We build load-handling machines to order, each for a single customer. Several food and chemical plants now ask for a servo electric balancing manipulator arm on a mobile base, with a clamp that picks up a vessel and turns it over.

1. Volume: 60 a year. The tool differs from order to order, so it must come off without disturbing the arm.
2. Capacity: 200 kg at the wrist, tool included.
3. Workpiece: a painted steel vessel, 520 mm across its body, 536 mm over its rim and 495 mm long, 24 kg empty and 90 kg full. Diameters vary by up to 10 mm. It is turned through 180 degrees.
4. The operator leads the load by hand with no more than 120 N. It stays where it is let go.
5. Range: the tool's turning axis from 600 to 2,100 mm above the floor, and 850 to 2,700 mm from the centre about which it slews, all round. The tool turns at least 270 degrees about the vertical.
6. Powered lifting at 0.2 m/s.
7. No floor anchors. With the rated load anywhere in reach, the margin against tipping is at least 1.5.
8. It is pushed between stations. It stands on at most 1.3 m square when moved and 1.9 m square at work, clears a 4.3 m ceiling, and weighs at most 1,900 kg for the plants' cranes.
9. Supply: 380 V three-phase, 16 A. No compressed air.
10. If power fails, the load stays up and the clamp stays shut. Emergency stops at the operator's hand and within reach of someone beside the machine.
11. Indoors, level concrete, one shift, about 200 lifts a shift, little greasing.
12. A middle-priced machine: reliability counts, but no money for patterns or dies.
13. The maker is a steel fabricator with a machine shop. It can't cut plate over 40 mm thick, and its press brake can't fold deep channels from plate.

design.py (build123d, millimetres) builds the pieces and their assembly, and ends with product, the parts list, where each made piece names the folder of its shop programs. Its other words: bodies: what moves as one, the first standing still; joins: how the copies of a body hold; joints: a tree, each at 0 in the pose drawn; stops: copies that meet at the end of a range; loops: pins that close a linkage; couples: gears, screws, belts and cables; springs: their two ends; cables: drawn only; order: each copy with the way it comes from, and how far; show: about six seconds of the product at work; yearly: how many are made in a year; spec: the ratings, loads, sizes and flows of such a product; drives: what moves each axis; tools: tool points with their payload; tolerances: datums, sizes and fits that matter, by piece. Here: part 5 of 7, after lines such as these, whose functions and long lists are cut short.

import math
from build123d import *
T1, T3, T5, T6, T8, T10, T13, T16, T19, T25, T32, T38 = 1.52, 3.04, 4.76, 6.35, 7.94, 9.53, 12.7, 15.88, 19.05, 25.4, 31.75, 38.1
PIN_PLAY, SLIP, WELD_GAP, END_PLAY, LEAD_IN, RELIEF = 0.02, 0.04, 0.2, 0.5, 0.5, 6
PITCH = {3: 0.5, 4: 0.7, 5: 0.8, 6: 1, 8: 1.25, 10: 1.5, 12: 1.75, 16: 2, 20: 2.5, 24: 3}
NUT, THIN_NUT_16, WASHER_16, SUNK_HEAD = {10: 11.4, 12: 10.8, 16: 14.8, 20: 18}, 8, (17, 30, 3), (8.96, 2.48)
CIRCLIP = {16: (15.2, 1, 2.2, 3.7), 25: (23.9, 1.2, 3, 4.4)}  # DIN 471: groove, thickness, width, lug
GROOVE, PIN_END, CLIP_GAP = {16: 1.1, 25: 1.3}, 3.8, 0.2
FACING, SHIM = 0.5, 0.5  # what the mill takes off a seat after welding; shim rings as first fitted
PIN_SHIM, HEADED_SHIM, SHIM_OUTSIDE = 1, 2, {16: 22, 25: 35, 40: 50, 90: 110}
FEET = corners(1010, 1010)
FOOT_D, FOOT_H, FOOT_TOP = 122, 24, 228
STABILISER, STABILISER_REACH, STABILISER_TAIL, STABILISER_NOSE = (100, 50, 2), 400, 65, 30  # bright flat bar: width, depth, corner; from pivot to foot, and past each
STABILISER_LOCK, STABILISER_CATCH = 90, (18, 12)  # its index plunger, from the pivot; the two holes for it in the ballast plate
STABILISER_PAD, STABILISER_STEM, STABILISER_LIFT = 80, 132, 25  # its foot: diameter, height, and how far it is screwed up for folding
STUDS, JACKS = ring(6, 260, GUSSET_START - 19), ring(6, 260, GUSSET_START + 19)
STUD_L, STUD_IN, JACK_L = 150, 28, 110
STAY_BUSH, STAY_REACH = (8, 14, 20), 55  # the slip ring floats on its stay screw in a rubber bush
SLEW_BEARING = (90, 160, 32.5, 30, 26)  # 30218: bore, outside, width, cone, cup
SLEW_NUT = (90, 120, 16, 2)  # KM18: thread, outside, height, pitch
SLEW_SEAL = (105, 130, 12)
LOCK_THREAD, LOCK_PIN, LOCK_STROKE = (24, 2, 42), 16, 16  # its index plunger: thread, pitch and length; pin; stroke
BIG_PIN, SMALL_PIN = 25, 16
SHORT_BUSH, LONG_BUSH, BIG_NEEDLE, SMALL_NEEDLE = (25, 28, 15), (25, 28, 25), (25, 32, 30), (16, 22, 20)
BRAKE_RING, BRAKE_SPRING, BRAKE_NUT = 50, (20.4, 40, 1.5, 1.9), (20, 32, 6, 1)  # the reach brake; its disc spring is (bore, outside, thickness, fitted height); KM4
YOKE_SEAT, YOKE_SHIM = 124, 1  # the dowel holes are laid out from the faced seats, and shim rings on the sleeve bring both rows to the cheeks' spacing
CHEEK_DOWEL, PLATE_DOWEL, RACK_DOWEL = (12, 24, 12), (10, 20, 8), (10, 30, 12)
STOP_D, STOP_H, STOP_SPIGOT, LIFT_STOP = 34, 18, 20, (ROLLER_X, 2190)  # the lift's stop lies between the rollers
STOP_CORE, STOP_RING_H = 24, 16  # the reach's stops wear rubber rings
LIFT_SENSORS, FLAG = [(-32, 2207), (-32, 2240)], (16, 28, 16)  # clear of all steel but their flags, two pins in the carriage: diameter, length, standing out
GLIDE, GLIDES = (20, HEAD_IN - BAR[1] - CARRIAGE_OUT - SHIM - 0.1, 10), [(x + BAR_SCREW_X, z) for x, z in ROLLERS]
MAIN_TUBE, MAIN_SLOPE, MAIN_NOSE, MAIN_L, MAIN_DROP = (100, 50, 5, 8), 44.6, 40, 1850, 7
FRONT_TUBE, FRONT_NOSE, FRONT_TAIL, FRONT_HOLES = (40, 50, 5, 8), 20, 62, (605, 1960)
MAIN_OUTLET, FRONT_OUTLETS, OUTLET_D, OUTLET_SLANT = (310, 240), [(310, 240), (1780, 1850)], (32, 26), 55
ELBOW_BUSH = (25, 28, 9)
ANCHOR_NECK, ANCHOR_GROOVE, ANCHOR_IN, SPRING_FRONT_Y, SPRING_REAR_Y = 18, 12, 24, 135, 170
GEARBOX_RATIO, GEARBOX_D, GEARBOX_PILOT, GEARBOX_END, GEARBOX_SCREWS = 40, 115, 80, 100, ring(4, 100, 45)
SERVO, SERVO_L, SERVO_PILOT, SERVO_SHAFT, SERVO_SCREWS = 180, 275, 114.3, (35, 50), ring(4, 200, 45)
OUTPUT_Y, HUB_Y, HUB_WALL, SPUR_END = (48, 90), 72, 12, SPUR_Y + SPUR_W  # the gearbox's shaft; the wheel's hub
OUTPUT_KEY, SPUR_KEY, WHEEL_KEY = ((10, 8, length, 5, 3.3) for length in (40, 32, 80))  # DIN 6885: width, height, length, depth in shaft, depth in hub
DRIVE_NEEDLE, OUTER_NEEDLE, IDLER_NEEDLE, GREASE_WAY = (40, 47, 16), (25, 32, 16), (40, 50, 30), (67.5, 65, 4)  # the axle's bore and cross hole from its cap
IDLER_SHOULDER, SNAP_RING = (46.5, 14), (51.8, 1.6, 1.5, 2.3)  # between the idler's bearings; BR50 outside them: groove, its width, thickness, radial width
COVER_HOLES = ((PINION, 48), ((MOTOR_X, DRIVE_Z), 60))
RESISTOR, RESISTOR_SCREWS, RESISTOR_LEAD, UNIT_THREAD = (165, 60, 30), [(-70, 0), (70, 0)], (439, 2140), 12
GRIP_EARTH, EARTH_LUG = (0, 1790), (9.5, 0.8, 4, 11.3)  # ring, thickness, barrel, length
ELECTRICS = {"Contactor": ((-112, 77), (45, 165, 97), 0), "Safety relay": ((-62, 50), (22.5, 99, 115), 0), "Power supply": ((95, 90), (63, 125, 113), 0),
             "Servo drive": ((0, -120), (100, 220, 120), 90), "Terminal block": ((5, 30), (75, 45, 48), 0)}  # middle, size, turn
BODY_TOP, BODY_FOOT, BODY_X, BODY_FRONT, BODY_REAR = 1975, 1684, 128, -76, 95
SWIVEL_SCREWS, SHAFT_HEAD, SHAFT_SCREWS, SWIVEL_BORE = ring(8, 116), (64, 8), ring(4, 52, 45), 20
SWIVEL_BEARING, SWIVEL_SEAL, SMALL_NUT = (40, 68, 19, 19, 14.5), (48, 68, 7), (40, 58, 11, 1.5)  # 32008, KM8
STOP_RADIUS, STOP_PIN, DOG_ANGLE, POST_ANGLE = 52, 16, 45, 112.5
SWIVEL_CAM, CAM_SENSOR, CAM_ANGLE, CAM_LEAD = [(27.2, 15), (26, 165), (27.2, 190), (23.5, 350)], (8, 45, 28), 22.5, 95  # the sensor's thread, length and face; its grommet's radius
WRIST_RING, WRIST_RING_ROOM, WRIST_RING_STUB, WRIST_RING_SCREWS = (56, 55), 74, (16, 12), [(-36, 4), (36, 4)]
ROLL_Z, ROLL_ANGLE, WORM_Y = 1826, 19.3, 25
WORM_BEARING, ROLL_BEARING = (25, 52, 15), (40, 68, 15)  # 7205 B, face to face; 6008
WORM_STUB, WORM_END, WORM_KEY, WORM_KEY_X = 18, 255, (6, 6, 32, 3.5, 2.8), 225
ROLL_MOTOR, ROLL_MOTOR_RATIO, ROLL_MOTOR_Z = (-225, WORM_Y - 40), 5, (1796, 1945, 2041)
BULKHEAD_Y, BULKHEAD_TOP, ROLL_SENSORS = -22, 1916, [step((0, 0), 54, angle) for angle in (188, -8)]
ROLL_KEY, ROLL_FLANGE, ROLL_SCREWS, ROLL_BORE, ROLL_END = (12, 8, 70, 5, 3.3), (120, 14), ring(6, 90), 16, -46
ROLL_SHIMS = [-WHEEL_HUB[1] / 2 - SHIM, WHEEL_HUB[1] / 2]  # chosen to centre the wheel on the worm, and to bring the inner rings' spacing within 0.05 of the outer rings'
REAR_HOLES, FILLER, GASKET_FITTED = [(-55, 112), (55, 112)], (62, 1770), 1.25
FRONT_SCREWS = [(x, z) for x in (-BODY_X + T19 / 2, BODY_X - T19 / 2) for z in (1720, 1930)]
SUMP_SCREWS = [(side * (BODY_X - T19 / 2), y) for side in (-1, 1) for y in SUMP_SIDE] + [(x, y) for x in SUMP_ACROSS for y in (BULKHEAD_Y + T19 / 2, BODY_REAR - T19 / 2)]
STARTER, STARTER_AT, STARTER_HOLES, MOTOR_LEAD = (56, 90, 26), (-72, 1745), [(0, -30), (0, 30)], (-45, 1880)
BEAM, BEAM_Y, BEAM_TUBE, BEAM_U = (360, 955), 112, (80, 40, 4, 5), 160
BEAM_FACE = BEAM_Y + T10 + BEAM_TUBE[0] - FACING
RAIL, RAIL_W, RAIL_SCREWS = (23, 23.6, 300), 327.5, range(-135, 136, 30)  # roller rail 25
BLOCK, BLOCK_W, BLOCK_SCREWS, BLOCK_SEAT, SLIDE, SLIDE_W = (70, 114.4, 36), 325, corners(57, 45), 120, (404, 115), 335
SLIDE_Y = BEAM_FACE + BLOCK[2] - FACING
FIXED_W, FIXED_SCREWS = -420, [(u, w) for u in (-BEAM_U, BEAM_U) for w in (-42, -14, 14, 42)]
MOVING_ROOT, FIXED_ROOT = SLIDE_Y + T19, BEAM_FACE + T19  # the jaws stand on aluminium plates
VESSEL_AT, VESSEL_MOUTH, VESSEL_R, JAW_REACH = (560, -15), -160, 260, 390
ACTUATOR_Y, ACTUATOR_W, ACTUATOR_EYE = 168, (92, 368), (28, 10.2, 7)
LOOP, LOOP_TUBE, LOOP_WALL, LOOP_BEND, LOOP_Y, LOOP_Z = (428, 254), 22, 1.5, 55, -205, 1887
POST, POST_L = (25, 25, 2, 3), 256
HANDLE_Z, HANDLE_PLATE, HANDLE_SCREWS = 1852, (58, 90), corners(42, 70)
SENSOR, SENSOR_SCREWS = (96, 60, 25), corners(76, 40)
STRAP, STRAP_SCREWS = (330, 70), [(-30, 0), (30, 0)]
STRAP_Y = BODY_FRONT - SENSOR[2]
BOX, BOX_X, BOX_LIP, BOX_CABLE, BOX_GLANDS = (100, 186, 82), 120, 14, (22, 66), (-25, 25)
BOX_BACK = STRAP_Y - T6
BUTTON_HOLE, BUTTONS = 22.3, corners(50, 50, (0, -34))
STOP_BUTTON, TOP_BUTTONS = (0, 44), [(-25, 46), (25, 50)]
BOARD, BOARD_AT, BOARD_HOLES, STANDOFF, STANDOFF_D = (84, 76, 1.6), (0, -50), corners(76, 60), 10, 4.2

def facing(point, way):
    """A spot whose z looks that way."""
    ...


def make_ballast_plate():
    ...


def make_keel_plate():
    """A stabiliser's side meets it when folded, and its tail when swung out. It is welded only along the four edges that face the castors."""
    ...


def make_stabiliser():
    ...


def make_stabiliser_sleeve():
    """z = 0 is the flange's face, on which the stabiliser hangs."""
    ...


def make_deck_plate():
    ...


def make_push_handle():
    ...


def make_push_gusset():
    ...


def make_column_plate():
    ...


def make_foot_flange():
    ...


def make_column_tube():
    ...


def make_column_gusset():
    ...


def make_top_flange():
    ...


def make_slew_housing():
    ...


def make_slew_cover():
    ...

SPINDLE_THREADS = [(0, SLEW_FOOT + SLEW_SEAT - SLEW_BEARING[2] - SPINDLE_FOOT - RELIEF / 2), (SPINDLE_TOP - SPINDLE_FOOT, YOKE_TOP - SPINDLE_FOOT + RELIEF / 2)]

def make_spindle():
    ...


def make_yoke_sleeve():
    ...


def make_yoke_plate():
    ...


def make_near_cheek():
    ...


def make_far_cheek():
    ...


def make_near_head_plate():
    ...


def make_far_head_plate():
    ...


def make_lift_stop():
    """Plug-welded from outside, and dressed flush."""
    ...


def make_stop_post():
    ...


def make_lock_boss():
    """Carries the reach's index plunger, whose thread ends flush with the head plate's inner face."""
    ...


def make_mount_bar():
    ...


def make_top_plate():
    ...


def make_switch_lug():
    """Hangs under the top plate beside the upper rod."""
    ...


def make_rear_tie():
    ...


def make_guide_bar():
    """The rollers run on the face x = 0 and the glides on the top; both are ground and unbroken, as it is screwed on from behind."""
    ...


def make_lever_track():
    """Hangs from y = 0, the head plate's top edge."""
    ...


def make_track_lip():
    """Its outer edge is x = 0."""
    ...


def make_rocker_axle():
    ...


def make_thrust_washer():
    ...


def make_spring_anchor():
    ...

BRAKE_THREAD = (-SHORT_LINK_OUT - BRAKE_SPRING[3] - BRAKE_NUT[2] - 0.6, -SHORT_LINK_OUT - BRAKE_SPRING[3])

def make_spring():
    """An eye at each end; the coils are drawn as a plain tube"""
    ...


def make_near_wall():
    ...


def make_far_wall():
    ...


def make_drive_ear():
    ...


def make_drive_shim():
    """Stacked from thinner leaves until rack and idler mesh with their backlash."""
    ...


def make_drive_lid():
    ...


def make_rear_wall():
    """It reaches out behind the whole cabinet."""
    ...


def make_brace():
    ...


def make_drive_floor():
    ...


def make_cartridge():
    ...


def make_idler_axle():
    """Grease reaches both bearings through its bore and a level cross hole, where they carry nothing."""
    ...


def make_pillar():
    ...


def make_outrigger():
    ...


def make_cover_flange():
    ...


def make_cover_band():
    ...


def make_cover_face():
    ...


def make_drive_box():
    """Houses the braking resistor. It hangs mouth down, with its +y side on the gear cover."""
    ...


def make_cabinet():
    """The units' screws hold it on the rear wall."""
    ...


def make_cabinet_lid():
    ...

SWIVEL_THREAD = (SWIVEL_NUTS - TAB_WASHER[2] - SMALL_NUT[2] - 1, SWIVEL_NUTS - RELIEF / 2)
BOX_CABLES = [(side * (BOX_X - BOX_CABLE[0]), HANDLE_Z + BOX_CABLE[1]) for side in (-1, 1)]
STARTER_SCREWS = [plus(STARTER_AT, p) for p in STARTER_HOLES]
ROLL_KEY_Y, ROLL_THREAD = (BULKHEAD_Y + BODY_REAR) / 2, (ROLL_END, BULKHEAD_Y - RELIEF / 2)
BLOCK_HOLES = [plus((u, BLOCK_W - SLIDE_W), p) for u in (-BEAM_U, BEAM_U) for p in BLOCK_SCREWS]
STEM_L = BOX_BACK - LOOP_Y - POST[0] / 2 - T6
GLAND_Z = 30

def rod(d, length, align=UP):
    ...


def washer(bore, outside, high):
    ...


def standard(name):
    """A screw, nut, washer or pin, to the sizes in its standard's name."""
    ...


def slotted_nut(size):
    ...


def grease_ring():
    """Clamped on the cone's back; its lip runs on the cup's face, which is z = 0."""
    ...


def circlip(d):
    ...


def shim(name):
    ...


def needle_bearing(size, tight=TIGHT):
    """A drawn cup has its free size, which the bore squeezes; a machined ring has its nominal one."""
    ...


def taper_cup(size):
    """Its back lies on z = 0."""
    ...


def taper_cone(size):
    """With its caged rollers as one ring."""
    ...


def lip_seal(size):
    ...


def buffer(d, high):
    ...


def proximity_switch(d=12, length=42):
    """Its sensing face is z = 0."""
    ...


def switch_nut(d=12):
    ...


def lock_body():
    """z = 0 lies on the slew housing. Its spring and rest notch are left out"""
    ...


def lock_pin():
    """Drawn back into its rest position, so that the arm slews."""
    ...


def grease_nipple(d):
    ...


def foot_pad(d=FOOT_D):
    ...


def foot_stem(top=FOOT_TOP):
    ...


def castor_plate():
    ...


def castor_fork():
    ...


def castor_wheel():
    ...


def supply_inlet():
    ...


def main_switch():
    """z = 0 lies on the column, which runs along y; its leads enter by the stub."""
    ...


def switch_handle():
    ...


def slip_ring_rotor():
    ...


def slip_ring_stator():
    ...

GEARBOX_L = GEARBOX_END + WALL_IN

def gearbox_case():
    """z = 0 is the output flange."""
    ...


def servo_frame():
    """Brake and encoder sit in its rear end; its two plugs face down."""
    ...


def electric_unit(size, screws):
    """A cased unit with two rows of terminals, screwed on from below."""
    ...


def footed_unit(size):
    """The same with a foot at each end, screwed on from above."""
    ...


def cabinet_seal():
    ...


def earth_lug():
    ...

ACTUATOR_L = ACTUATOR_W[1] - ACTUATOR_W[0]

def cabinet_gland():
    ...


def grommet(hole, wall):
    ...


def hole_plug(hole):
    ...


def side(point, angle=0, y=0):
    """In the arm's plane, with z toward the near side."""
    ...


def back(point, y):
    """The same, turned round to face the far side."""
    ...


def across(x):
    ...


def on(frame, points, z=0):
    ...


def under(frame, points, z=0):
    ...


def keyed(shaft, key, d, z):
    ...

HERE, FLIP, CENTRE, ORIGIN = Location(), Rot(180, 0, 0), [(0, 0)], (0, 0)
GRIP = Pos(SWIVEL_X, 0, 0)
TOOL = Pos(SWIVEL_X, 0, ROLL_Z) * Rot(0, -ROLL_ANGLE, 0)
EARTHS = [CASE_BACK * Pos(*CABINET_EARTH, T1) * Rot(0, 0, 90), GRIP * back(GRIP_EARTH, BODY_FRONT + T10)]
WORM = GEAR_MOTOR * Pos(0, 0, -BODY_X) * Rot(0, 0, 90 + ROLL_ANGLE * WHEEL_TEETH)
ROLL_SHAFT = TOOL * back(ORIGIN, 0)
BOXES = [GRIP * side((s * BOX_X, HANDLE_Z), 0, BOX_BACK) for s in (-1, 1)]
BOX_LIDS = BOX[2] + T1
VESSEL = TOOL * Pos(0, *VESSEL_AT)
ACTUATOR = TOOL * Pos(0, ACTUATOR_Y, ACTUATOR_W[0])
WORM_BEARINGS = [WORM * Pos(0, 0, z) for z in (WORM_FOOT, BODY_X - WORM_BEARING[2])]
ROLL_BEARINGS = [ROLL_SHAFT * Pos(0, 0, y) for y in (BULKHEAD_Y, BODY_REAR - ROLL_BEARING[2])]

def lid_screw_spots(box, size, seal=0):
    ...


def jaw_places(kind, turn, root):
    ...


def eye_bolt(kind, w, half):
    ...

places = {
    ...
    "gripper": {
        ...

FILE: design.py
        "Sump screw": under(GRIP, SUMP_SCREWS, BODY_FOOT - GASKET_FITTED - T5),
        "Body front": [GRIP * side(ORIGIN, 0, BODY_FRONT + T10)],
        "Front screw": on(GRIP * side(ORIGIN, 0, BODY_FRONT), FRONT_SCREWS),
        "Front grommet": on(GRIP * side(ORIGIN, 0, BODY_FRONT), BOX_CABLES),
        "Motor grommet": under(GRIP * across(-BODY_X), [MOTOR_LEAD]),
        "Box grommet": under(GRIP * side(ORIGIN, 0, BOX_BACK), BOX_CABLES),
        "Starter": [GRIP * back(STARTER_AT, BODY_FRONT + T10)],
        "Starter screw": on(GRIP * side(ORIGIN, 0, BODY_FRONT), STARTER_SCREWS),
        "Earth lug": EARTHS[1:],
        "Earth screw": on(EARTHS[1], CENTRE, EARTH_LUG[1]),
        "Force sensor": [GRIP * side((0, HANDLE_Z), 0, BODY_FRONT)],
        "Sensor screw": on(GRIP * back((0, HANDLE_Z), BODY_FRONT + T10), SENSOR_SCREWS),
        "Handle strap": [GRIP * side((0, HANDLE_Z), 0, STRAP_Y)],
        "Strap screw": on(GRIP * side((0, HANDLE_Z), 0, BOX_BACK), SENSOR_SCREWS),
        "Handle stem": [GRIP * side((0, HANDLE_Z), 0, BOX_BACK)],
        "Stem plate": [GRIP * side((0, HANDLE_Z), 0, BOX_BACK - STEM_L)],
        "Handle post": [GRIP * side((0, LOOP_Z + (LOOP[1] - LOOP_TUBE) / 2 - POST_L), 90, LOOP_Y)],
        "Handlebar": [GRIP * side((0, LOOP_Z), 0, LOOP_Y)],
        "Clamp plate": [GRIP * side((0, HANDLE_Z), 0, LOOP_Y - POST[0] / 2)],
        "Handle screw": on(GRIP * side((0, HANDLE_Z), 0, LOOP_Y - POST[0] / 2), HANDLE_SCREWS, T6),
        "Left box": BOXES[:1],
        "Right box": BOXES[1:],

        "Box screw": [spot for box in BOXES for spot in on(box, STRAP_SCREWS, T1)],
        "Gland": [box * facing((x, BOX[1] / 2, GLAND_Z), (0, 1, 0)) for box in BOXES for x in BOX_GLANDS],
        "Gland nut": [box * facing((x, BOX[1] / 2 - T1, GLAND_Z), (0, -1, 0)) for box in BOXES for x in BOX_GLANDS],
        "Standoff": on(BOXES[1] * Pos(*BOARD_AT), BOARD_HOLES),
        "Handle board": on(BOXES[1], [BOARD_AT], STANDOFF),
        "Board screw": on(BOXES[1] * Pos(*BOARD_AT), BOARD_HOLES, STANDOFF + BOARD[2]),
        "Left lid": under(BOXES[0], CENTRE, BOX_LIDS),
        "Right lid": under(BOXES[1], CENTRE, BOX_LIDS),
        "Lid screw": [spot for box in BOXES for spot in lid_screw_spots(box, BOX)],
        "Stop button": on(BOXES[0], [STOP_BUTTON], BOX_LIDS),
        "Stop contacts": on(BOXES[0], [STOP_BUTTON], BOX_LIDS),
        "Flush button": on(BOXES[0], BUTTONS, BOX_LIDS) + on(BOXES[1], TOP_BUTTONS[1:], BOX_LIDS),
        "Flush contacts": on(BOXES[0], BUTTONS, BOX_LIDS) + on(BOXES[1], TOP_BUTTONS[1:], BOX_LIDS),
        "Raised button": on(BOXES[1], BUTTONS + TOP_BUTTONS[:1], BOX_LIDS),
        "Raised contacts": on(BOXES[1], BUTTONS + TOP_BUTTONS[:1], BOX_LIDS),
    },
    "roll rotor": {"Roll rotor": on(GRIP, [ROLL_MOTOR], ROLL_MOTOR_Z[0])},
    "worm": {
        "Worm": [WORM],
        "Worm bearing inner": WORM_BEARINGS,
        "Worm key": keyed(WORM, WORM_KEY, WORM_STUB, WORM_KEY_X),
        "Roll gearbox hub": on(WORM, CENTRE, BODY_X),
    },
    "beam": {
        "Roll shaft": [ROLL_SHAFT],
        "Roll bearing inner": ROLL_BEARINGS,
        "Rear spacer": on(ROLL_SHAFT, CENTRE, ROLL_KEY_Y + ROLL_SHIMS[1] + SHIM),
        "Front spacer": under(ROLL_SHAFT, CENTRE, ROLL_KEY_Y + ROLL_SHIMS[0]),
        "Roll shim": [ROLL_SHAFT * Pos(0, 0, ROLL_KEY_Y + y) for y in ROLL_SHIMS],
        "Roll key": keyed(ROLL_SHAFT, ROLL_KEY, ROLL_BEARING[0], ROLL_KEY_Y),
        "Worm wheel": on(ROLL_SHAFT, CENTRE, WORM_Y),
        "Roll nut": [spot for k in range(2) for spot in under(ROLL_SHAFT, CENTRE, BULKHEAD_Y - k * SMALL_NUT[2])],
        "Beam plate": on(ROLL_SHAFT, CENTRE, BEAM_Y),
        "Beam screw": on(ROLL_SHAFT, ROLL_SCREWS, BEAM_Y + T10),
        "Beam tube": [TOOL * Plane((u, BEAM_Y + T10 + BEAM_TUBE[0] / 2, 0), x_dir=(0, 0, 1), z_dir=(-1, 0, 0)).location for u in (-BEAM_U, BEAM_U)],
        "Beam tab": [ACTUATOR * Plane((-T6 / 2, 0, 0), x_dir=(0, -1, 0), z_dir=(1, 0, 0)).location],
        "Rail strip": on(ROLL_SHAFT, [(u, RAIL_W) for u in (-BEAM_U, BEAM_U)], BEAM_FACE + FACING - BEAM_TUBE[2] - T10),
        "Jaw strip": on(ROLL_SHAFT, [(u, FIXED_W) for u in (-BEAM_U, BEAM_U)], BEAM_FACE + FACING - BEAM_TUBE[2] - T10),
        "Rail": on(ROLL_SHAFT, [(u, RAIL_W) for u in (-BEAM_U, BEAM_U)], BEAM_FACE),
        "Rail screw": on(ROLL_SHAFT, [(u, RAIL_W + w) for u in (-BEAM_U, BEAM_U) for w in RAIL_SCREWS], BEAM_FACE + RAIL[1] - 9),
        "Actuator": [ACTUATOR],
        **eye_bolt("Rear", 0, ACTUATOR_EYE[0] / 2),
        "Fixed plate": on(ROLL_SHAFT, [(0, FIXED_W)], BEAM_FACE),
        "Fixed plate screw": on(ROLL_SHAFT * Pos(0, FIXED_W), FIXED_SCREWS, FIXED_ROOT),
        **jaw_places("Fixed", 180, FIXED_ROOT),
        "Vessel": [VESSEL * across(VESSEL_MOUTH)],
    },
    "slide": {
        "Rail block": on(ROLL_SHAFT, [(u, BLOCK_W) for u in (-BEAM_U, BEAM_U)], BEAM_FACE),
        "Slide plate": on(ROLL_SHAFT, [(0, SLIDE_W)], SLIDE_Y),
        "Block screw": on(ROLL_SHAFT * Pos(0, SLIDE_W), BLOCK_HOLES, MOVING_ROOT),
        "Slide tab": [ACTUATOR * Pos(0, 0, ACTUATOR_L) * across(-T6 / 2)],
        "Actuator rod": [ACTUATOR],
        **eye_bolt("Front", ACTUATOR_L, 12.5),
        **jaw_places("Moving", 0, MOVING_ROOT),
    },
}

at, bodies = {}, {}
for body, parts in places.items():
    for name, spots in parts.items():
        for spot in spots:
            at.setdefault(name, []).append(spot)
            bodies.setdefault(body, []).append(f"{name}-{len(at[name])}")


def copies(name, part):
    return [(spot, part) for spot in at[name]]


# What the pieces are made of, or bought as

S235, S355, C45, CASE, ALLOY = "mild steel S235", "structural steel S355", "steel C45", "case-hardening steel 16MnCr5", "alloy steel 42CrMo4"
STAINLESS, BRONZE, SHEET, LIGHT = "stainless steel 304", "phosphor bronze", "steel DC01", "aluminium 6061-T6"
YELLOW, GREY, BLACK, SLATE, BRIGHT = "#e2c71c paint", "#a3a3a6 paint", "#2c2c2e paint", "#66707a paint", "zinc steel"

MADE = [
    (S235, YELLOW, "Ballast plate, Keel plate, Deck plate, Push handle, Push gusset, Column plate, Foot flange, Column gusset, Top plate, Switch lug"),
    (S355, YELLOW, "Column tube, Yoke plate, Near cheek, Far cheek, Carriage plate, Carriage bridge, Rocker, Lever, Short link, Main tube, Doubler, Tail sole, Arm tail, Lift boss, Elbow boss, "
                   "Link tube, Guide boss, Link boss, Upper rod, Rod rear boss, Rod front boss, Near sleeve, Far sleeve, Sleeve web, Sleeve tie, Forearm tube, Wrist boss, Elbow plate, Drop lug, "
                   "Front tube, Drop boss, Drop strap, Wrist front boss, Near clevis cheek, Far clevis cheek, Clevis base"),
    (S355, GREY, "Top flange, Near head plate, Far head plate, Lift stop, Lock boss, Rear tie, Spring bar, Elbow pad, Link pad"),
    (S355, BRIGHT, "Slew housing, Slew cover, Yoke sleeve, Swivel housing, Pillar, Outrigger, Rail strip, Jaw strip, Eye retainer, Swivel cam"),
    (C45, BRIGHT, "Spring anchor, Swivel shaft, Roll shaft, Worm cap, Cartridge, Stop post, Roller washer, Carriage washer, Seal ring, Front spacer, Rear spacer"),
    (C45, "ground steel", "Guide bar, Lever track"),
    (ALLOY, "bright steel", "Spindle, Rack"),
    (CASE, "ground steel", "Rocker axle, Lift pin, Guide pin, Tail pin, Elbow pin, Link pin, Wrist pin, Rod rear pin, Rod front pin, Wrist front pin, Drop pin, Knee pin, "
                           "Idler axle, Pinion shaft, Idler, Coupling, Spur pinion, Spur wheel, Worm"),
    (BRONZE, "bronze", "Glide, Track lip, Rocker washer, Knee washer, Guide spacer"),
    ("spring steel", BLACK, "Spring, Rod spring"),
    (S235, BLACK, "Mount bar, Near wall, Far wall, Drive ear, Drive lid, Rear wall, Brace, Drive floor, Cover flange, Cover band, Cover face"),
    (SHEET, BLACK, "Drive box, Drive box lid, Cabinet, Cabinet lid"),
    (SHEET, BRIGHT, "Drive shim"),
    (LIGHT, SLATE, "Body top, Motor side, Cap side, Body rear, Bulkhead, Gear lid, Body front, Sump plate, Beam plate, Beam tube, Beam tab"),
    (S235, SLATE, "Handle strap, Handle stem, Stem plate, Clamp plate, Moving stay, Fixed stay"),
    (LIGHT, SLATE, "Slide plate, Slide tab, Fixed plate, Moving jaw, Fixed jaw, Moving rib, Fixed rib, Jaw gusset, "
                   "Moving saddle, Fixed saddle, Moving shoe, Fixed shoe"),
    ("rubber NBR", "black rubber", "Moving pad, Fixed pad, Sump gasket"),
    (STAINLESS, "brushed stainless steel", "Handlebar, Handle post, Left box, Right box, Left lid, Right lid"),
    ("FR4", "green plastic", "Handle board"),
    (S235, YELLOW, "Stabiliser"),
    (C45, BRIGHT, "Stabiliser sleeve"),
]
SHARED = {"Link boss": "elbow_boss", "Rocker washer": "thrust_washer", "Knee washer": "thrust_washer", "Carriage washer": "roller_washer",
          "Front spacer": "roll_spacer", "Rear spacer": "roll_spacer",
          **{f"{kind} {part}": part for kind in ("Moving", "Fixed") for part in ("saddle", "stay", "shoe", "pad")}}

# Socket cap screws are class 12.9; all screws but the earths' are set with thread locker
STANDARD = {
    "Foot nut": "ISO4032 M20", "Castor bolt": "ISO4017 M10x20", "Plate screw": "ISO4762 M12x40", "Stud": f"ROD M16x{STUD_L}", "Stud lock nut": "ISO4032 M16",
    "Stabiliser bolt": "ISO4017 M16x90", "Stabiliser nut": "ISO4032 M20",
    "Stud washer": "ISO7089 M16", "Stud nut": "ISO4032 M16", "Dome nut": "DIN1587 M16", "Jack bolt": f"ISO4017 M12x{JACK_L}", "Jack nut": "ISO4032 M12",
    "Slew screw": "ISO4762 M12x25", "Slew cover screw": "ISO4762 M10x25", "Stay screw": "ISO7380 M8x40", "Slip ring screw": "ISO4762 M5x12",
    "Yoke screw": "ISO4762 M12x25", "Cheek screw": "ISO4762 M12x20", "Head screw": "ISO4762 M8x20", "Guide bar screw": "ISO4762 M8x16", "Track screw": "ISO4762 M8x16",
    "Lip screw": "ISO10642 M4x10", "Stop screw": "ISO4762 M10x20", "Resistor screw": "ISO7380 M4x10", "Earth screw": "ISO7380 M5x8", "Pillar screw": "ISO4762 M12x120",
    "Axle screw": "ISO4762 M6x16", "Mount screw": "ISO4762 M12x40", "Floor screw": "ISO7380 M6x12", "Unit screw": "ISO7380 M4x10", "Idler screw": "ISO4762 M6x20",
    "Cartridge screw": "ISO4762 M6x16", "Gearbox screw": "ISO4762 M10x35", "Servo screw": "ISO4762 M12x40", "Cover screw": "ISO7380 M6x12", "Drive box screw": "ISO7380 M5x8",
    "Cabinet screw": "TAPPING 3.5x6.5", "Drive lid screw": "TAPPING 3.5x6.5", "Coupling screw": f"ISO4026 M8x{HUB_WALL}", "Wheel screw": f"ISO4026 M8x{HUB_WALL}",
    "Rack screw": "ISO4762 M10x20", "Lug screw": "ISO4762 M12x20", "Lug dowel": "ISO2338 10x20",
    "Shaft screw": "ISO4762 M6x20", "Swivel screw": "ISO4762 M8x25", "Keeper screw": "ISO4762 M5x8", "Switch screw": "ISO7380 M5x10",
    "Retainer screw": "ISO7380 M8x16", "Wrist ring screw": "ISO4762 M4x8",
    "Worm cap screw": "ISO4762 M6x25", "Gear motor bolt": "ISO4017 M8x25", "Sump screw": "ISO7380 M6x20", "Front screw": "ISO7380 M8x25", "Starter screw": "ISO7380 M4x20",
    "Sensor screw": "ISO4762 M6x20", "Strap screw": "ISO4762 M6x16", "Handle screw": "ISO7380 M6x40", "Box screw": "ISO7380 M5x8", "Standoff": f"STANDOFF M3x{STANDOFF}",
    "Board screw": "ISO7380 M3x6", "Lid screw": "TAPPING 3.5x6.5", "Beam screw": "ISO4762 M10x20", "Rail screw": "ISO4762 M6x25", "Fixed plate screw": "ISO4762 M8x35",
    "Block screw": "ISO4762 M8x30", "Rear eye bolt": "ISO4017 M10x40", "Front eye bolt": "ISO4017 M10x40", "Rear eye nut": "ISO7040 M10", "Front eye nut": "ISO7040 M10",
    "Fixed stay bolt": "ISO4017 M10x110", "Moving stay bolt": "ISO4017 M10x110", "Fixed stay nut": "ISO7040 M10", "Moving stay nut": "ISO7040 M10",
}


def thread(d, start, end, spots=CENTRE, male=False, pitch=None):
    return [{"male": male, "d": d, "pitch": pitch or PITCH[d], "from": [x, y, start], "to": [x, y, end]} for x, y in spots]


def unit(bought, finish, grams, threads=None, material="steel"):
    return {"bought": bought, "material": material, "finish": finish, "grams": grams, **({"threads": threads} if threads else {})}


def needles(size, grams):
    return unit("drawn cup needle bearing HK{0}{2}, {0} x {1} x {2}".format(*size), "bright steel", grams)


def sealed_needles(size, grams):
    return unit("sealed and greased drawn cup needle bearing HK{0}{2}-2RS, {0} x {1} x {2}".format(*size), "bright steel", grams)


def dry_bush(size, grams):
    return unit("wrapped composite bush {} x {} x {}, PTFE-lined".format(*size), "bronze", grams)


def shim_ring(bore, outside, grams, high=SHIM):
    return unit(f"shim ring DIN 988 {bore} x {outside} x {high}", "bright steel", grams)


def shaft_clip(d, grams):
    return unit(f"shaft circlip DIN 471 {d} x {CIRCLIP[d][1]}, groove {CIRCLIP[d][0]} x {GROOVE[d]}", "blackened spring steel", grams, material="spring steel")


def lock_nut(size, grams):
    return unit(f"slotted lock nut KM{size[0] // 5}, M{size[0]} x {size[3]}", "bright steel", grams, thread(size[0], 0, size[2], pitch=size[3]))


def key_steel(key, grams):
    return unit("parallel key DIN6885 A {} x {} x {}, steel C45".format(*key), "bright steel", grams, material=C45)


def names(text):
    return text.split(", ")


FOOT = "levelling foot M20 x 200, base 122, 2000 kg"
STABILISER_FOOT = f"levelling foot M20 x 110, steel base {STABILISER_PAD}, 2000 kg"
CASTOR = "heavy swivel castor, 125 x 46 forged steel wheel, plate 135 x 110, 1200 kg"
SLEW_TAPER, SWIVEL_TAPER = "taper roller bearing 30218, 90 x 160 x 32.5", "taper roller bearing 32008, 40 x 68 x 19"
SLIP_RING = "slip ring, 4 x 20 A 440 V and earth, flanged"
WRIST_SLIP_RING = "slip ring 56 x 55, 12 ways: 6 x 10 A 440 V with earth, 6 for signals and CAN, with leads"
PLUNGER = f"index plunger with rest position, M{LOCK_THREAD[0]} x {LOCK_THREAD[1]}, hardened pin {LOCK_PIN}, stroke {LOCK_STROKE}"
TRACK_ROLLER = "stud type track roller NUKR35, 35 x 18, M16 x 1.5"
PLANETARY = f"planetary gearbox 115, two stages, {GEARBOX_RATIO}:1, 330 Nm"
SERVO_MOTOR = "AC servo motor 180 flange, 380 V 2 kW 19 Nm 1000 rpm, with 24 V spring brake and absolute encoder"
BRAKE_MOTOR = f"brake motor frame 80, 380 V 0.55 kW 1400 rpm, with worm gearbox size 40, {ROLL_MOTOR_RATIO}:1, hollow shaft 18"
RAIL_25 = "roller profile rail and carriage 25, long flanged, rail 300, pitch moment 990 Nm"
LINEAR = "electric linear actuator 24 V, 2500 N, 7 mm/s, stroke 100, self-locking, with end switches and overload cut-off"
ISOLATOR = "enclosed main switch and emergency off, 3 poles 20 A 400 V, lockable, with a saddle for a post of 168"
E_STOP = "latching mushroom stop button, head 30, for a 22.3 hole, 2 NC, positive opening, 24 V 6 A"
FLUSH, RAISED = (f"{kind} push button for a 22.3 hole, 1 NO, 24 V 6 A" for kind in ("flush", "raised"))
GLAND = "nickel-plated gland M16 x 1.5 with lock nut and blanking plug, for 5 to 9 mm cable"
BARREL, BARREL_NUT = thread(22, 0, -12, male=True, pitch=1.5), thread(22, -T1, -T1 - 7, pitch=1.5)

GROMMETS = {"Wall grommet": (12, T19), "Cover grommet": (12, T6 + T1), "Head grommet": (24, T13), "Arm grommet": (OUTLET_D[0], MAIN_TUBE[2]), "Outlet grommet": (OUTLET_D[1], FRONT_TUBE[2]),
            "Clevis grommet": (20, T10), "Front grommet": (20, T10), "Motor grommet": (16, T19), "Box grommet": (20, T1), "Top grommet": (12, T19)}

DOWELS = {"Cheek dowel": CHEEK_DOWEL[:2], "Plate dowel": PLATE_DOWEL[:2], "Rack dowel": RACK_DOWEL[:2], "Swivel dog": (STOP_PIN, 40), "Swivel post": (STOP_PIN, 70), "Lift flag": FLAG[:2]}

SHIMS = {"Lift shim": (BIG_PIN, PIN_SHIM), "Rod rear shim": (SMALL_PIN, PIN_SHIM), "Drop shim": (SMALL_PIN, PIN_SHIM), "Yoke shim": (SLEW_BEARING[0], YOKE_SHIM), "Roll shim": (ROLL_BEARING[0], SHIM),
         **dict.fromkeys(names("Elbow shim, Link shim, Wrist shim"), (BIG_PIN, HEADED_SHIM)), **dict.fromkeys(names("Rod front shim, Wrist front shim"), (SMALL_PIN, HEADED_SHIM))}

BOUGHT = {
    "Foot pad": unit(FOOT, "black plastic", 260, material="PA6-GF30"),
    "Foot stem": unit(FOOT, BRIGHT, 550, thread(20, FOOT_H + 16, FOOT_TOP, male=True)),
    "Stabiliser pad": unit(STABILISER_FOOT, BRIGHT, 730),
    "Stabiliser stem": unit(STABILISER_FOOT, BRIGHT, 320, thread(20, FOOT_H + 16, STABILISER_STEM, male=True)),
    "Castor plate": unit(CASTOR, BRIGHT, 1000),
    "Castor fork": unit(CASTOR, BRIGHT, 700),
    "Castor wheel": unit(CASTOR, "#56585a paint", 1700),
    "Mains inlet": unit("mains inlet plug M23 for a panel, 5 pins, 380 V 16 A", "nickel-plated", 70, thread(20, 0, -12, male=True, pitch=1.5), "brass"),
    "Main switch": unit(ISOLATOR, "yellow plastic", 380, material="PA6"),
    "Switch handle": unit(ISOLATOR, "red plastic", 35, material="PA6"),
    "Slew cup": unit(SLEW_TAPER, "ground steel", 825),
    "Slew cone": unit(SLEW_TAPER, "ground steel", 1675),
    "Swivel cup": unit(SWIVEL_TAPER, "ground steel", 89),
    "Swivel cone": unit(SWIVEL_TAPER, "ground steel", 181),
    "Slew seal": unit("rotary shaft seal {} x {} x {}, type A, nbr".format(*SLEW_SEAL), "black rubber", 95, material="rubber"),
    "Swivel seal": unit("rotary shaft seal {} x {} x {}, type A, nbr".format(*SWIVEL_SEAL), "black rubber", 28, material="rubber"),
    "Grease nipple": unit("grease nipple DIN 71412 A, M6 x 1", BRIGHT, 3, thread(6, 0, -5.5, male=True)),
    "Idler nipple": unit("grease nipple DIN 71412 A, M8 x 1.25", BRIGHT, 4, thread(8, 0, -5.5, male=True)),
    "Filler plug": unit("vented filler plug M12 x 1.5 with sealing ring, for fluid gear grease", BRIGHT, 13, thread(12, 0, -12, male=True, pitch=1.5)),
    "Grease ring": unit("Nilos sealing ring 30218 AV", BRIGHT, 55),
    "Stay bush": unit("rubber bush {} x {} x {}, NBR 50 Shore".format(*STAY_BUSH), "black rubber", 2.5, material="rubber"),
    "Slip ring stator": unit(SLIP_RING, "black plastic", 420, material="aluminium"),
    "Slip ring rotor": unit(SLIP_RING, "aluminium", 280, material="aluminium"),
    "Wrist ring stator": unit(WRIST_SLIP_RING, "black plastic", 190, material="aluminium"),
    "Wrist ring rotor": unit(WRIST_SLIP_RING, "aluminium", 90, material="aluminium"),
    "Drive sleeve": unit(f"rubber bush {WRIST_RING_STUB[0]} x {SWIVEL_BORE} x {WRIST_RING_STUB[1]}, NBR 50 Shore", "black rubber", 2, material="rubber"),
    **dict.fromkeys(names("Slew lock, Stabiliser lock, Reach lock"), unit(PLUNGER, "blackened steel", 150, thread(LOCK_THREAD[0], 0, -LOCK_THREAD[2], male=True, pitch=LOCK_THREAD[1]))),
    **dict.fromkeys(names("Lock pin, Stabiliser pin, Reach pin"), unit(PLUNGER, "black plastic", 170)),
    **dict.fromkeys(names("Slew nut, Yoke nut"), lock_nut(SLEW_NUT, 560)),
    **dict.fromkeys(names("Swivel nut, Roll nut"), lock_nut(SMALL_NUT, 90)),
    "Tab washer": unit("tab washer MB8, DIN 5406", "bright steel", 12),
    "Brake nut": lock_nut(BRAKE_NUT, 19),
    "Brake spring": unit("disc spring B40 to DIN 2093, 40 x 20.4 x 1.5, pressed from 2.65 to 1.9 high, 2400 N", "blackened spring steel", 11, material="spring steel"),
    "Friction ring": unit(f"friction ring {BRAKE_RING} x {BIG_PIN} x 4.8 for torque limiters, moulded brake lining", "dark brown plastic", 13, material="phenolic"),
    "Glide shim": shim_ring(GLIDE[2], 16, 0.5),
    "Worm shim": shim_ring(42, WORM_BEARING[1], 2.9),
    **{name: shim_ring(d, SHIM_OUTSIDE[d], round((SHIM_OUTSIDE[d] ** 2 - d * d) * high / 162, 1), high) for name, (d, high) in SHIMS.items()},
    **{name: unit(f"hardened dowel pin {d} m6 x {length}, steel, ISO 8734", "ground steel", round(d * d * length / 162)) for name, (d, length) in DOWELS.items()},
    "Rod buffer": unit(f"rubber stop buffer {STOP_D} x {STOP_H}, stud M8 x 10", "black rubber", 32, thread(8, 0, -10, male=True), "rubber"),
    "Stop ring": unit(f"rubber bumper ring {STOP_CORE} x {STOP_D} x {STOP_RING_H}, NBR 90 Shore", "black rubber", 9, material="rubber"),
    **{name: unit(f"inductive proximity switch M12 x 1, 24 V PNP {kind}, 4 mm", "nickel-plated", 20, thread(12, 0, 36, male=True, pitch=1), "brass")
       for name, kind in (("Lift switch", "NC"), ("Angle switch", "NC"), ("Reach switch", "NC"), ("Roll switch", "NO, for all metals"))},
    **dict.fromkeys(names("Lift switch nut, Angle switch nut, Reach switch nut, Roll switch nut"), unit("thin nut M12 x 1", "nickel-plated", 4, thread(12, 0, 4, pitch=1), "brass")),
    "Swivel sensor": unit("inductive distance sensor M8 x 1, flush, 24 V, 0 to 10 V over 0 to 4 mm", "nickel-plated", 14, thread(8, 0, CAM_SENSOR[1] - 6, male=True, pitch=1), "brass"),
    "Swivel sensor nut": unit("thin nut M8 x 1", "nickel-plated", 3, thread(8, 0, 4, pitch=1), "brass"),
    "Idler circlip": unit(f"bore circlip, snap ring BR50 x {SNAP_RING[2]}, groove {SNAP_RING[0]} x {SNAP_RING[1]}", "blackened spring steel", 4, material="spring steel"),
    **dict.fromkeys(names("Axle circlip, Lift circlip, Knee circlip, Guide circlip, Elbow circlip, Link circlip, Wrist circlip"), shaft_clip(BIG_PIN, 1.9)),
    **dict.fromkeys(names("Rod rear circlip, Rod front circlip, Drop circlip, Wrist front circlip"), shaft_clip(SMALL_PIN, 0.7)),
    **dict.fromkeys(names("Lever bearing, Guide bearing"), dry_bush(SHORT_BUSH, 14)),
    **dict.fromkeys(names("Rocker bearing, Tail bearing, Elbow bearing, Link bearing"), dry_bush(LONG_BUSH, 24)),
    **dict.fromkeys(names("Main arm bearing, Wrist bearing"), sealed_needles(BIG_NEEDLE, 47)),
    "Outrigger bearing": needles(OUTER_NEEDLE, 27),
    **dict.fromkeys(names("Rod bearing, Front rod bearing"), sealed_needles(SMALL_NEEDLE, 18)),
    "Pinion bearing": needles(DRIVE_NEEDLE, 39),
    "Idler bearing": unit("machined needle roller bearing NK40/30, 40 x 50 x 30", "ground steel", 125),
    "Elbow bush": dry_bush(ELBOW_BUSH, 8),
    **dict.fromkeys(names("Carriage roller stud, Lever roller stud"), unit(TRACK_ROLLER, "blackened steel", 85, thread(16, -15.5, -32, male=True, pitch=1.5))),
    **dict.fromkeys(names("Carriage roller, Lever roller"), unit(TRACK_ROLLER, "ground steel", 80)),
    "Carriage roller nut": unit("hexagon nut ISO 8673 M16 x 1.5", BRIGHT, 33, thread(16, 0, NUT[16], pitch=1.5)),
    "Lever roller nut": unit("thin hexagon nut ISO 8675 M16 x 1.5", BRIGHT, 18, thread(16, 0, THIN_NUT_16, pitch=1.5)),
    "Gearbox": unit(PLANETARY, BLACK, 7000, thread(10, 0, -18, GEARBOX_SCREWS) + thread(12, -GEARBOX_L, 36 - GEARBOX_L, SERVO_SCREWS)),
    "Gearbox output": unit(PLANETARY, "bright steel", 1700),
    "Gearbox input": unit(PLANETARY, "bright steel", 700),
    "Servo": unit(SERVO_MOTOR, BLACK, 19500),
    "Servo rotor": unit(SERVO_MOTOR, "bright steel", 7500),
    "Output key": key_steel(OUTPUT_KEY, 24),
    "Pinion key": key_steel(SPUR_KEY, 19),
    "Wheel key": key_steel(WHEEL_KEY, 49),
    "Worm key": key_steel(WORM_KEY, 9),
    "Roll key": key_steel(ROLL_KEY, 51),
    "Worm wheel": unit("throated worm wheel, module 4, 40 teeth, right hand, one start, CuSn12 on an iron hub, bored 40 H7 with keyway", "bronze", 4900, material="bronze"),
    "Contactor": unit("contactor 3 x 12 A 400 V, coil 24 V, with motor circuit breaker", "light grey plastic", 800, material="PA6"),
    "Safety relay": unit("safety relay 24 V, two channels, 4 NO 6 A at 24 V DC", "yellow plastic", 200, material="PA6"),
    "Power supply": unit("enclosed power supply 380 V to 24 V 10 A 240 W, fused", "aluminium", 1060, material="aluminium"),
    "Servo drive": unit("servo drive 380 V 2 kW, 6 A, 18 A peak, cold plate, with STO, braking chopper, brake output and CAN", "aluminium", 2600, material="aluminium"),
    "Terminal block": unit("terminal block, 12 ways, 500 V 16 A", "grey plastic", 150, material="PA6"),
    "Cabinet gland": unit("nickel-plated gland M20 x 1.5, with an insert for its cables", "nickel-plated", 38, thread(20, 0, -8, male=True, pitch=1.5), "brass"),
    "Cabinet seal": unit("self-adhesive sealing strip 10 x 3, EPDM foam", "black rubber", 5, material="foam"),
    "Braking resistor": unit("aluminium-cased braking resistor 100 ohm 200 W, with thermal switch and earth conductor", "aluminium", 520, thread(4, 0, UNIT_THREAD, RESISTOR_SCREWS), "aluminium"),
    "Earth lug": unit("bare crimp ring terminal M5 for 2.5 mm2", "tin", 0.8, material="copper, tinned"),
    "Starter": unit("hybrid reversing starter 380 V 2.4 A, two active-high 24 V inputs on one 0 V, with overload trip and junction terminals", "light grey plastic", 210, thread(4, 0, UNIT_THREAD, STARTER_HOLES), "PA6"),
    "Force sensor": unit("force sensor 500 N, strain gauge bridge 350 ohm 2 mV/V", "aluminium", 380, thread(6, 0, SENSOR[2], SENSOR_SCREWS), "aluminium"),
    "Roll bearing outer": unit("ball bearing 6008-2RS, 40 x 68 x 15", "ground steel", 130),
    "Roll bearing inner": unit("ball bearing 6008-2RS, 40 x 68 x 15", "ground steel", 65),
    "Worm bearing outer": unit("angular contact ball bearing 7205-B-2RS, 25 x 52 x 15", "ground steel", 85),
    "Worm bearing inner": unit("angular contact ball bearing 7205-B-2RS, 25 x 52 x 15", "ground steel", 45),
    "Roll gearbox": unit(BRAKE_MOTOR, BLACK, 2100, material="aluminium"),
    "Roll gearbox cap": unit(BRAKE_MOTOR, "white plastic", 30, material="PP"),
    "Roll gearbox hub": unit(BRAKE_MOTOR, "bright steel", 260),
    "Roll motor": unit(BRAKE_MOTOR, BLACK, 8500, material="aluminium"),
    "Roll motor cowl": unit(BRAKE_MOTOR, BLACK, 500),
    "Roll rotor": unit(BRAKE_MOTOR, "bright steel", 3000),
    "Rail": unit(RAIL_25, "ground steel", 960),
    "Rail block": unit(RAIL_25, "ground steel", 800, thread(8, BLOCK[2], BLOCK[2] - 12, BLOCK_SCREWS)),
    "Actuator": unit(LINEAR, "aluminium", 1500, material="aluminium"),
    "Actuator rod": unit(LINEAR, "stainless steel", 400),
    "Gland": unit(GLAND, "nickel-plated", 25, thread(16, 0, -8, male=True, pitch=1.5), "brass"),
    "Gland nut": unit(GLAND, "nickel-plated", 2, thread(16, 0, 2.8, pitch=1.5), "brass"),
    "Stop button": unit(E_STOP, "black plastic", 23, BARREL, "PA6"),
    "Stop contacts": unit(E_STOP, "grey plastic", 32, BARREL_NUT, "PA6"),
    "Flush button": unit(FLUSH, "black plastic", 15, BARREL, "PA6"),
    "Flush contacts": unit(FLUSH, "grey plastic", 22, BARREL_NUT, "PA6"),
    "Raised button": unit(RAISED, "chrome", 18, BARREL, "PA6"),
    "Raised contacts": unit(RAISED, "grey plastic", 22, BARREL_NUT, "PA6"),
    **{name: unit(f"rubber cable grommet for a hole of {hole} in a wall of {wall:.0f}", "black rubber", round(hole * (wall + 4) / 200, 1), material="rubber") for name, (hole, wall) in GROMMETS.items()},
    **{f"{size} cover plug": unit(f"hole plug {d}", "black plastic", d / 10, material="PA6") for size, (_, d) in zip(("Small", "Large"), COVER_HOLES)},
    "Arm cable grip": unit("split rubber cable grommet and cord grip for tube 100 x 50 x 5", "black rubber", 50, material="rubber"),
    "Cable clamp": unit("split cable clamp for 13, rubber-lined, with stud M6", "black plastic", 14, thread(6, 0, -6, male=True), "PA6"),
    "Vessel": {**unit("steel vessel 536 x 495, the workpiece", "#ecd23a paint", 24000), "prop": True},
}

pieces = {name: {"folder": SHARED.get(name, name.lower().replace(" ", "_")), "material": material, "finish": finish} for material, finish, text in MADE for name in names(text)}
pieces.update({name: {"bought": code} for name, code in STANDARD.items()}, **BOUGHT)
for name, threads in {
    "Ballast plate": thread(20, 0, T38, FEET),
    "Stabiliser": thread(20, 0, STABILISER[1], [(STABILISER_REACH, 0)]) + thread(LOCK_THREAD[0], 0, STABILISER[1], [(STABILISER_LOCK, 0)], pitch=LOCK_THREAD[1]),
    "Column plate": thread(16, 0, T32, STUDS),
    "Spindle": [thread(SLEW_NUT[0], *ends, male=True, pitch=SLEW_NUT[3])[0] for ends in SPINDLE_THREADS],
    "Spring anchor": thread(16, -RELIEF, -ANCHOR_IN, male=True),
    "Tail pin": thread(BRAKE_NUT[0], *BRAKE_THREAD, male=True, pitch=BRAKE_NUT[3]),
    "Swivel shaft": thread(SMALL_NUT[0], *SWIVEL_THREAD, male=True, pitch=SMALL_NUT[3]),
    "Roll shaft": thread(SMALL_NUT[0], *ROLL_THREAD, male=True, pitch=SMALL_NUT[3]),
}.items():
    pieces[name]["threads"] = threads

if __name__ == "__main__":
    assembly = Compound(children=[
        *[spot * part for spot, part in copies("Ballast plate", make_ballast_plate())],  # Ballast plate
        *[spot * part for spot, part in copies("Keel plate", make_keel_plate())],  # Keel plate
        *[spot * part for spot, part in copies("Deck plate", make_deck_plate())],  # Deck plate
        *[spot * part for spot, part in copies("Push handle", make_push_handle())],  # Push handle
        *[spot * part for spot, part in copies("Push gusset", make_push_gusset())],  # Push gusset
        *[spot * part for spot, part in copies("Foot pad", foot_pad())],  # Foot pad
        *[spot * part for spot, part in copies("Foot stem", foot_stem())],  # Foot stem
        *[spot * part for spot, part in copies("Foot nut", standard("Foot nut"))],  # Foot nut
        *[spot * part for spot, part in copies("Castor plate", castor_plate())],  # Castor plate
        *[spot * part for spot, part in copies("Castor bolt", standard("Castor bolt"))],  # Castor bolt
        *[spot * part for spot, part in copies("Column plate", make_column_plate())],  # Column plate
        *[spot * part for spot, part in copies("Plate screw", standard("Plate screw"))],  # Plate screw
        *[spot * part for spot, part in copies("Stud", standard("Stud"))],  # Stud
        *[spot * part for spot, part in copies("Stud lock nut", standard("Stud lock nut"))],  # Stud lock nut
        *[spot * part for spot, part in copies("Stud washer", standard("Stud washer"))],  # Stud washer
        *[spot * part for spot, part in copies("Stud nut", standard("Stud nut"))],  # Stud nut
        *[spot * part for spot, part in copies("Dome nut", standard("Dome nut"))],  # Dome nut
        *[spot * part for spot, part in copies("Jack bolt", standard("Jack bolt"))],  # Jack bolt
        *[spot * part for spot, part in copies("Jack nut", standard("Jack nut"))],  # Jack nut
        *[spot * part for spot, part in copies("Foot flange", make_foot_flange())],  # Foot flange
        *[spot * part for spot, part in copies("Column tube", make_column_tube())],  # Column tube
        *[spot * part for spot, part in copies("Column gusset", make_column_gusset())],  # Column gusset
        *[spot * part for spot, part in copies("Top flange", make_top_flange())],  # Top flange
        *[spot * part for spot, part in copies("Mains inlet", supply_inlet())],  # Mains inlet
        *[spot * part for spot, part in copies("Main switch", main_switch())],  # Main switch

        *[spot * part for spot, part in copies("Switch handle", switch_handle())],  # Switch handle
        *[spot * part for spot, part in copies("Switch screw", standard("Switch screw"))],  # Switch screw
        *[spot * part for spot, part in copies("Slew housing", make_slew_housing())],  # Slew housing
        *[spot * part for spot, part in copies("Slew screw", standard("Slew screw"))],  # Slew screw
        *[spot * part for spot, part in copies("Slew cup", taper_cup(SLEW_BEARING))],  # Slew cup
        *[spot * part for spot, part in copies("Slew cover", make_slew_cover())],  # Slew cover
        *[spot * part for spot, part in copies("Slew cover screw", standard("Slew cover screw"))],  # Slew cover screw
        *[spot * part for spot, part in copies("Slew seal", lip_seal(SLEW_SEAL))],  # Slew seal
        *[spot * part for spot, part in copies("Grease nipple", grease_nipple(6))],  # Grease nipple
        *[spot * part for spot, part in copies("Slew lock", lock_body())],  # Slew lock
        *[spot * part for spot, part in copies("Lock pin", lock_pin())],  # Lock pin
        *[spot * part for spot, part in copies("Slip ring stator", slip_ring_stator())],  # Slip ring stator
        *[spot * part for spot, part in copies("Stay bush", washer(STAY_BUSH[0] - WELD_GAP, STAY_BUSH[1] + WELD_GAP, STAY_BUSH[2]))],  # Stay bush
        *[spot * part for spot, part in copies("Stay screw", standard("Stay screw"))],  # Stay screw
        *[spot * part for spot, part in copies("Castor fork", castor_fork())],  # Castor fork
        *[spot * part for spot, part in copies("Castor wheel", castor_wheel())],  # Castor wheel
        *[spot * part for spot, part in copies("Stabiliser", make_stabiliser())],  # Stabiliser
        *[spot * part for spot, part in copies("Stabiliser sleeve", make_stabiliser_sleeve())],  # Stabiliser sleeve
        *[spot * part for spot, part in copies("Stabiliser bolt", standard("Stabiliser bolt"))],  # Stabiliser bolt
        *[spot * part for spot, part in copies("Stabiliser lock", lock_body())],  # Stabiliser lock
        *[spot * part for spot, part in copies("Stabiliser pin", lock_pin())],  # Stabiliser pin
        *[spot * part for spot, part in copies("Stabiliser pad", foot_pad(STABILISER_PAD))],  # Stabiliser pad
        *[spot * part for spot, part in copies("Stabiliser stem", foot_stem(STABILISER_STEM))],  # Stabiliser stem
        *[spot * part for spot, part in copies("Stabiliser nut", standard("Stabiliser nut"))],  # Stabiliser nut
        *[spot * part for spot, part in copies("Spindle", make_spindle())],  # Spindle
        *[spot * part for spot, part in copies("Slew cone", taper_cone(SLEW_BEARING))],  # Slew cone
        *[spot * part for spot, part in copies("Grease ring", grease_ring())],  # Grease ring
        *[spot * part for spot, part in copies("Slew nut", slotted_nut(SLEW_NUT))],  # Slew nut
        *[spot * part for spot, part in copies("Slip ring rotor", slip_ring_rotor())],  # Slip ring rotor
        *[spot * part for spot, part in copies("Slip ring screw", standard("Slip ring screw"))],  # Slip ring screw
        *[spot * part for spot, part in copies("Yoke plate", make_yoke_plate())],  # Yoke plate
        *[spot * part for spot, part in copies("Yoke sleeve", make_yoke_sleeve())],  # Yoke sleeve
        *[spot * part for spot, part in copies("Yoke shim", shim("Yoke shim"))],  # Yoke shim
        *[spot * part for spot, part in copies("Yoke nut", slotted_nut(SLEW_NUT))],  # Yoke nut
        *[spot * part for spot, part in copies("Near cheek", make_near_cheek())],  # Near cheek
        *[spot * part for spot, part in copies("Far cheek", make_far_cheek())],  # Far cheek
        *[spot * part for spot, part in copies("Yoke screw", standard("Yoke screw"))],  # Yoke screw
        *[spot * part for spot, part in copies("Cheek screw", standard("Cheek screw"))],  # Cheek screw
        *[spot * part for spot, part in copies("Cheek dowel", rod(*DOWELS["Cheek dowel"]))],  # Cheek dowel
        *[spot * part for spot, part in copies("Near head plate", make_near_head_plate())],  # Near head plate
        *[spot * part for spot, part in copies("Far head plate", make_far_head_plate())],  # Far head plate
        *[spot * part for spot, part in copies("Mount bar", make_mount_bar())],  # Mount bar
        *[spot * part for spot, part in copies("Top plate", make_top_plate())],  # Top plate
        *[spot * part for spot, part in copies("Switch lug", make_switch_lug())],  # Switch lug
        *[spot * part for spot, part in copies("Angle switch", proximity_switch())],  # Angle switch
        *[spot * part for spot, part in copies("Angle switch nut", switch_nut())],  # Angle switch nut
        *[spot * part for spot, part in copies("Rear tie", make_rear_tie())],  # Rear tie
        *[spot * part for spot, part in copies("Head screw", standard("Head screw"))],  # Head screw
        *[spot * part for spot, part in copies("Guide bar", make_guide_bar())],  # Guide bar
        *[spot * part for spot, part in copies("Guide bar screw", standard("Guide bar screw"))],  # Guide bar screw
        *[spot * part for spot, part in copies("Plate dowel", rod(*DOWELS["Plate dowel"]))],  # Plate dowel
        *[spot * part for spot, part in copies("Lever track", make_lever_track())],  # Lever track
        *[spot * part for spot, part in copies("Track screw", standard("Track screw"))],  # Track screw
        *[spot * part for spot, part in copies("Track lip", make_track_lip())],  # Track lip
        *[spot * part for spot, part in copies("Lip screw", standard("Lip screw"))],  # Lip screw
        *[spot * part for spot, part in copies("Lift stop", make_lift_stop())],  # Lift stop
        *[spot * part for spot, part in copies("Stop post", make_stop_post())],  # Stop post
        *[spot * part for spot, part in copies("Stop ring", washer(STOP_CORE, STOP_D, STOP_RING_H))],  # Stop ring
        *[spot * part for spot, part in copies("Stop screw", standard("Stop screw"))],  # Stop screw
        *[spot * part for spot, part in copies("Rod buffer", buffer(STOP_D, STOP_H))],  # Rod buffer
        *[spot * part for spot, part in copies("Lift switch", proximity_switch())],  # Lift switch
        *[spot * part for spot, part in copies("Lift switch nut", switch_nut())],  # Lift switch nut
        *[spot * part for spot, part in copies("Reach switch", proximity_switch())],  # Reach switch
        *[spot * part for spot, part in copies("Reach switch nut", switch_nut())],  # Reach switch nut
        *[spot * part for spot, part in copies("Rocker axle", make_rocker_axle())],  # Rocker axle
        *[spot * part for spot, part in copies("Axle screw", standard("Axle screw"))],  # Axle screw
        *[spot * part for spot, part in copies("Lock boss", make_lock_boss())],  # Lock boss
        *[spot * part for spot, part in copies("Reach lock", lock_body())],  # Reach lock
        *[spot * part for spot, part in copies("Reach pin", lock_pin())],  # Reach pin
        *[spot * part for spot, part in copies("Rocker washer", make_thrust_washer())],  # Rocker washer
        *[spot * part for spot, part in copies("Axle circlip", circlip(BIG_PIN))],  # Axle circlip
        *[spot * part for spot, part in copies("Spring anchor", make_spring_anchor())],  # Spring anchor
        *[spot * part for spot, part in copies("Spring", make_spring())],  # Spring
        *[spot * part for spot, part in copies("Near wall", make_near_wall())],  # Near wall
        *[spot * part for spot, part in copies("Far wall", make_far_wall())],  # Far wall
        *[spot * part for spot, part in copies("Drive ear", make_drive_ear())],  # Drive ear
        *[spot * part for spot, part in copies("Drive shim", make_drive_shim())],  # Drive shim
        *[spot * part for spot, part in copies("Drive lid", make_drive_lid())],  # Drive lid
        *[spot * part for spot, part in copies("Rear wall", make_rear_wall())],  # Rear wall
        *[spot * part for spot, part in copies("Cabinet", make_cabinet())],  # Cabinet
        *[spot * part for spot, part in copies("Contactor", footed_unit(ELECTRICS["Contactor"][1]))],  # Contactor
        *[spot * part for spot, part in copies("Safety relay", footed_unit(ELECTRICS["Safety relay"][1]))],  # Safety relay
        *[spot * part for spot, part in copies("Power supply", footed_unit(ELECTRICS["Power supply"][1]))],  # Power supply
        *[spot * part for spot, part in copies("Servo drive", footed_unit(ELECTRICS["Servo drive"][1]))],  # Servo drive
        *[spot * part for spot, part in copies("Terminal block", footed_unit(ELECTRICS["Terminal block"][1]))],  # Terminal block
        *[spot * part for spot, part in copies("Unit screw", standard("Unit screw"))],  # Unit screw
        *[spot * part for spot, part in copies("Cabinet gland", cabinet_gland())],  # Cabinet gland
        *[spot * part for spot, part in copies("Cabinet lid", make_cabinet_lid())],  # Cabinet lid
        *[spot * part for spot, part in copies("Cabinet seal", cabinet_seal())],  # Cabinet seal
        *[spot * part for spot, part in copies("Cabinet screw", standard("Cabinet screw"))],  # Cabinet screw
        *[spot * part for spot, part in copies("Earth lug", earth_lug())],  # Earth lug
        *[spot * part for spot, part in copies("Earth screw", standard("Earth screw"))],  # Earth screw
        *[spot * part for spot, part in copies("Brace", make_brace())],  # Brace
        *[spot * part for spot, part in copies("Mount screw", standard("Mount screw"))],  # Mount screw
        *[spot * part for spot, part in copies("Drive floor", make_drive_floor())],  # Drive floor
        *[spot * part for spot, part in copies("Floor screw", standard("Floor screw"))],  # Floor screw
        *[spot * part for spot, part in copies("Idler axle", make_idler_axle())],  # Idler axle
        *[spot * part for spot, part in copies("Idler nipple", grease_nipple(8))],  # Idler nipple
        *[spot * part for spot, part in copies("Idler screw", standard("Idler screw"))],  # Idler screw
        *[spot * part for spot, part in copies("Cartridge", make_cartridge())],  # Cartridge
        *[spot * part for spot, part in copies("Cartridge screw", standard("Cartridge screw"))],  # Cartridge screw
        *[spot * part for spot, part in copies("Pinion bearing", needle_bearing(DRIVE_NEEDLE))],  # Pinion bearing
        *[spot * part for spot, part in copies("Gearbox", gearbox_case())],  # Gearbox
        *[spot * part for spot, part in copies("Gearbox screw", standard("Gearbox screw"))],  # Gearbox screw
        *[spot * part for spot, part in copies("Servo", servo_frame())],  # Servo
        *[spot * part for spot, part in copies("Servo screw", standard("Servo screw"))],  # Servo screw
        *[spot * part for spot, part in copies("Pillar", make_pillar())],  # Pillar
        *[spot * part for spot, part in copies("Outrigger", make_outrigger())],  # Outrigger
        *[spot * part for spot, part in copies("Outrigger bearing", needle_bearing(OUTER_NEEDLE))],  # Outrigger bearing
        *[spot * part for spot, part in copies("Pillar screw", standard("Pillar screw"))],  # Pillar screw
        *[spot * part for spot, part in copies("Cover flange", make_cover_flange())],  # Cover flange
        *[spot * part for spot, part in copies("Cover band", make_cover_band())],  # Cover band
        *[spot * part for spot, part in copies("Cover face", make_cover_face())],  # Cover face
        *[spot * part for spot, part in copies("Cover screw", standard("Cover screw"))],  # Cover screw
        *[spot * part for spot, part in copies("Small cover plug", hole_plug(COVER_HOLES[0][1]))],  # Small cover plug
        *[spot * part for spot, part in copies("Large cover plug", hole_plug(COVER_HOLES[1][1]))],  # Large cover plug
        *[spot * part for spot, part in copies("Wall grommet", grommet(*GROMMETS["Wall grommet"]))],  # Wall grommet
        *[spot * part for spot, part in copies("Cover grommet", grommet(*GROMMETS["Cover grommet"]))],  # Cover grommet
        *[spot * part for spot, part in copies("Head grommet", grommet(*GROMMETS["Head grommet"]))],  # Head grommet
        *[spot * part for spot, part in copies("Drive box", make_drive_box())],  # Drive box
        *[spot * part for spot, part in copies("Drive box screw", standard("Drive box screw"))],  # Drive box screw
        *[spot * part for spot, part in copies("Braking resistor", electric_unit(RESISTOR, RESISTOR_SCREWS))],  # Braking resistor
        *[spot * part for spot, part in copies("Resistor screw", standard("Resistor screw"))],  # Resistor screw
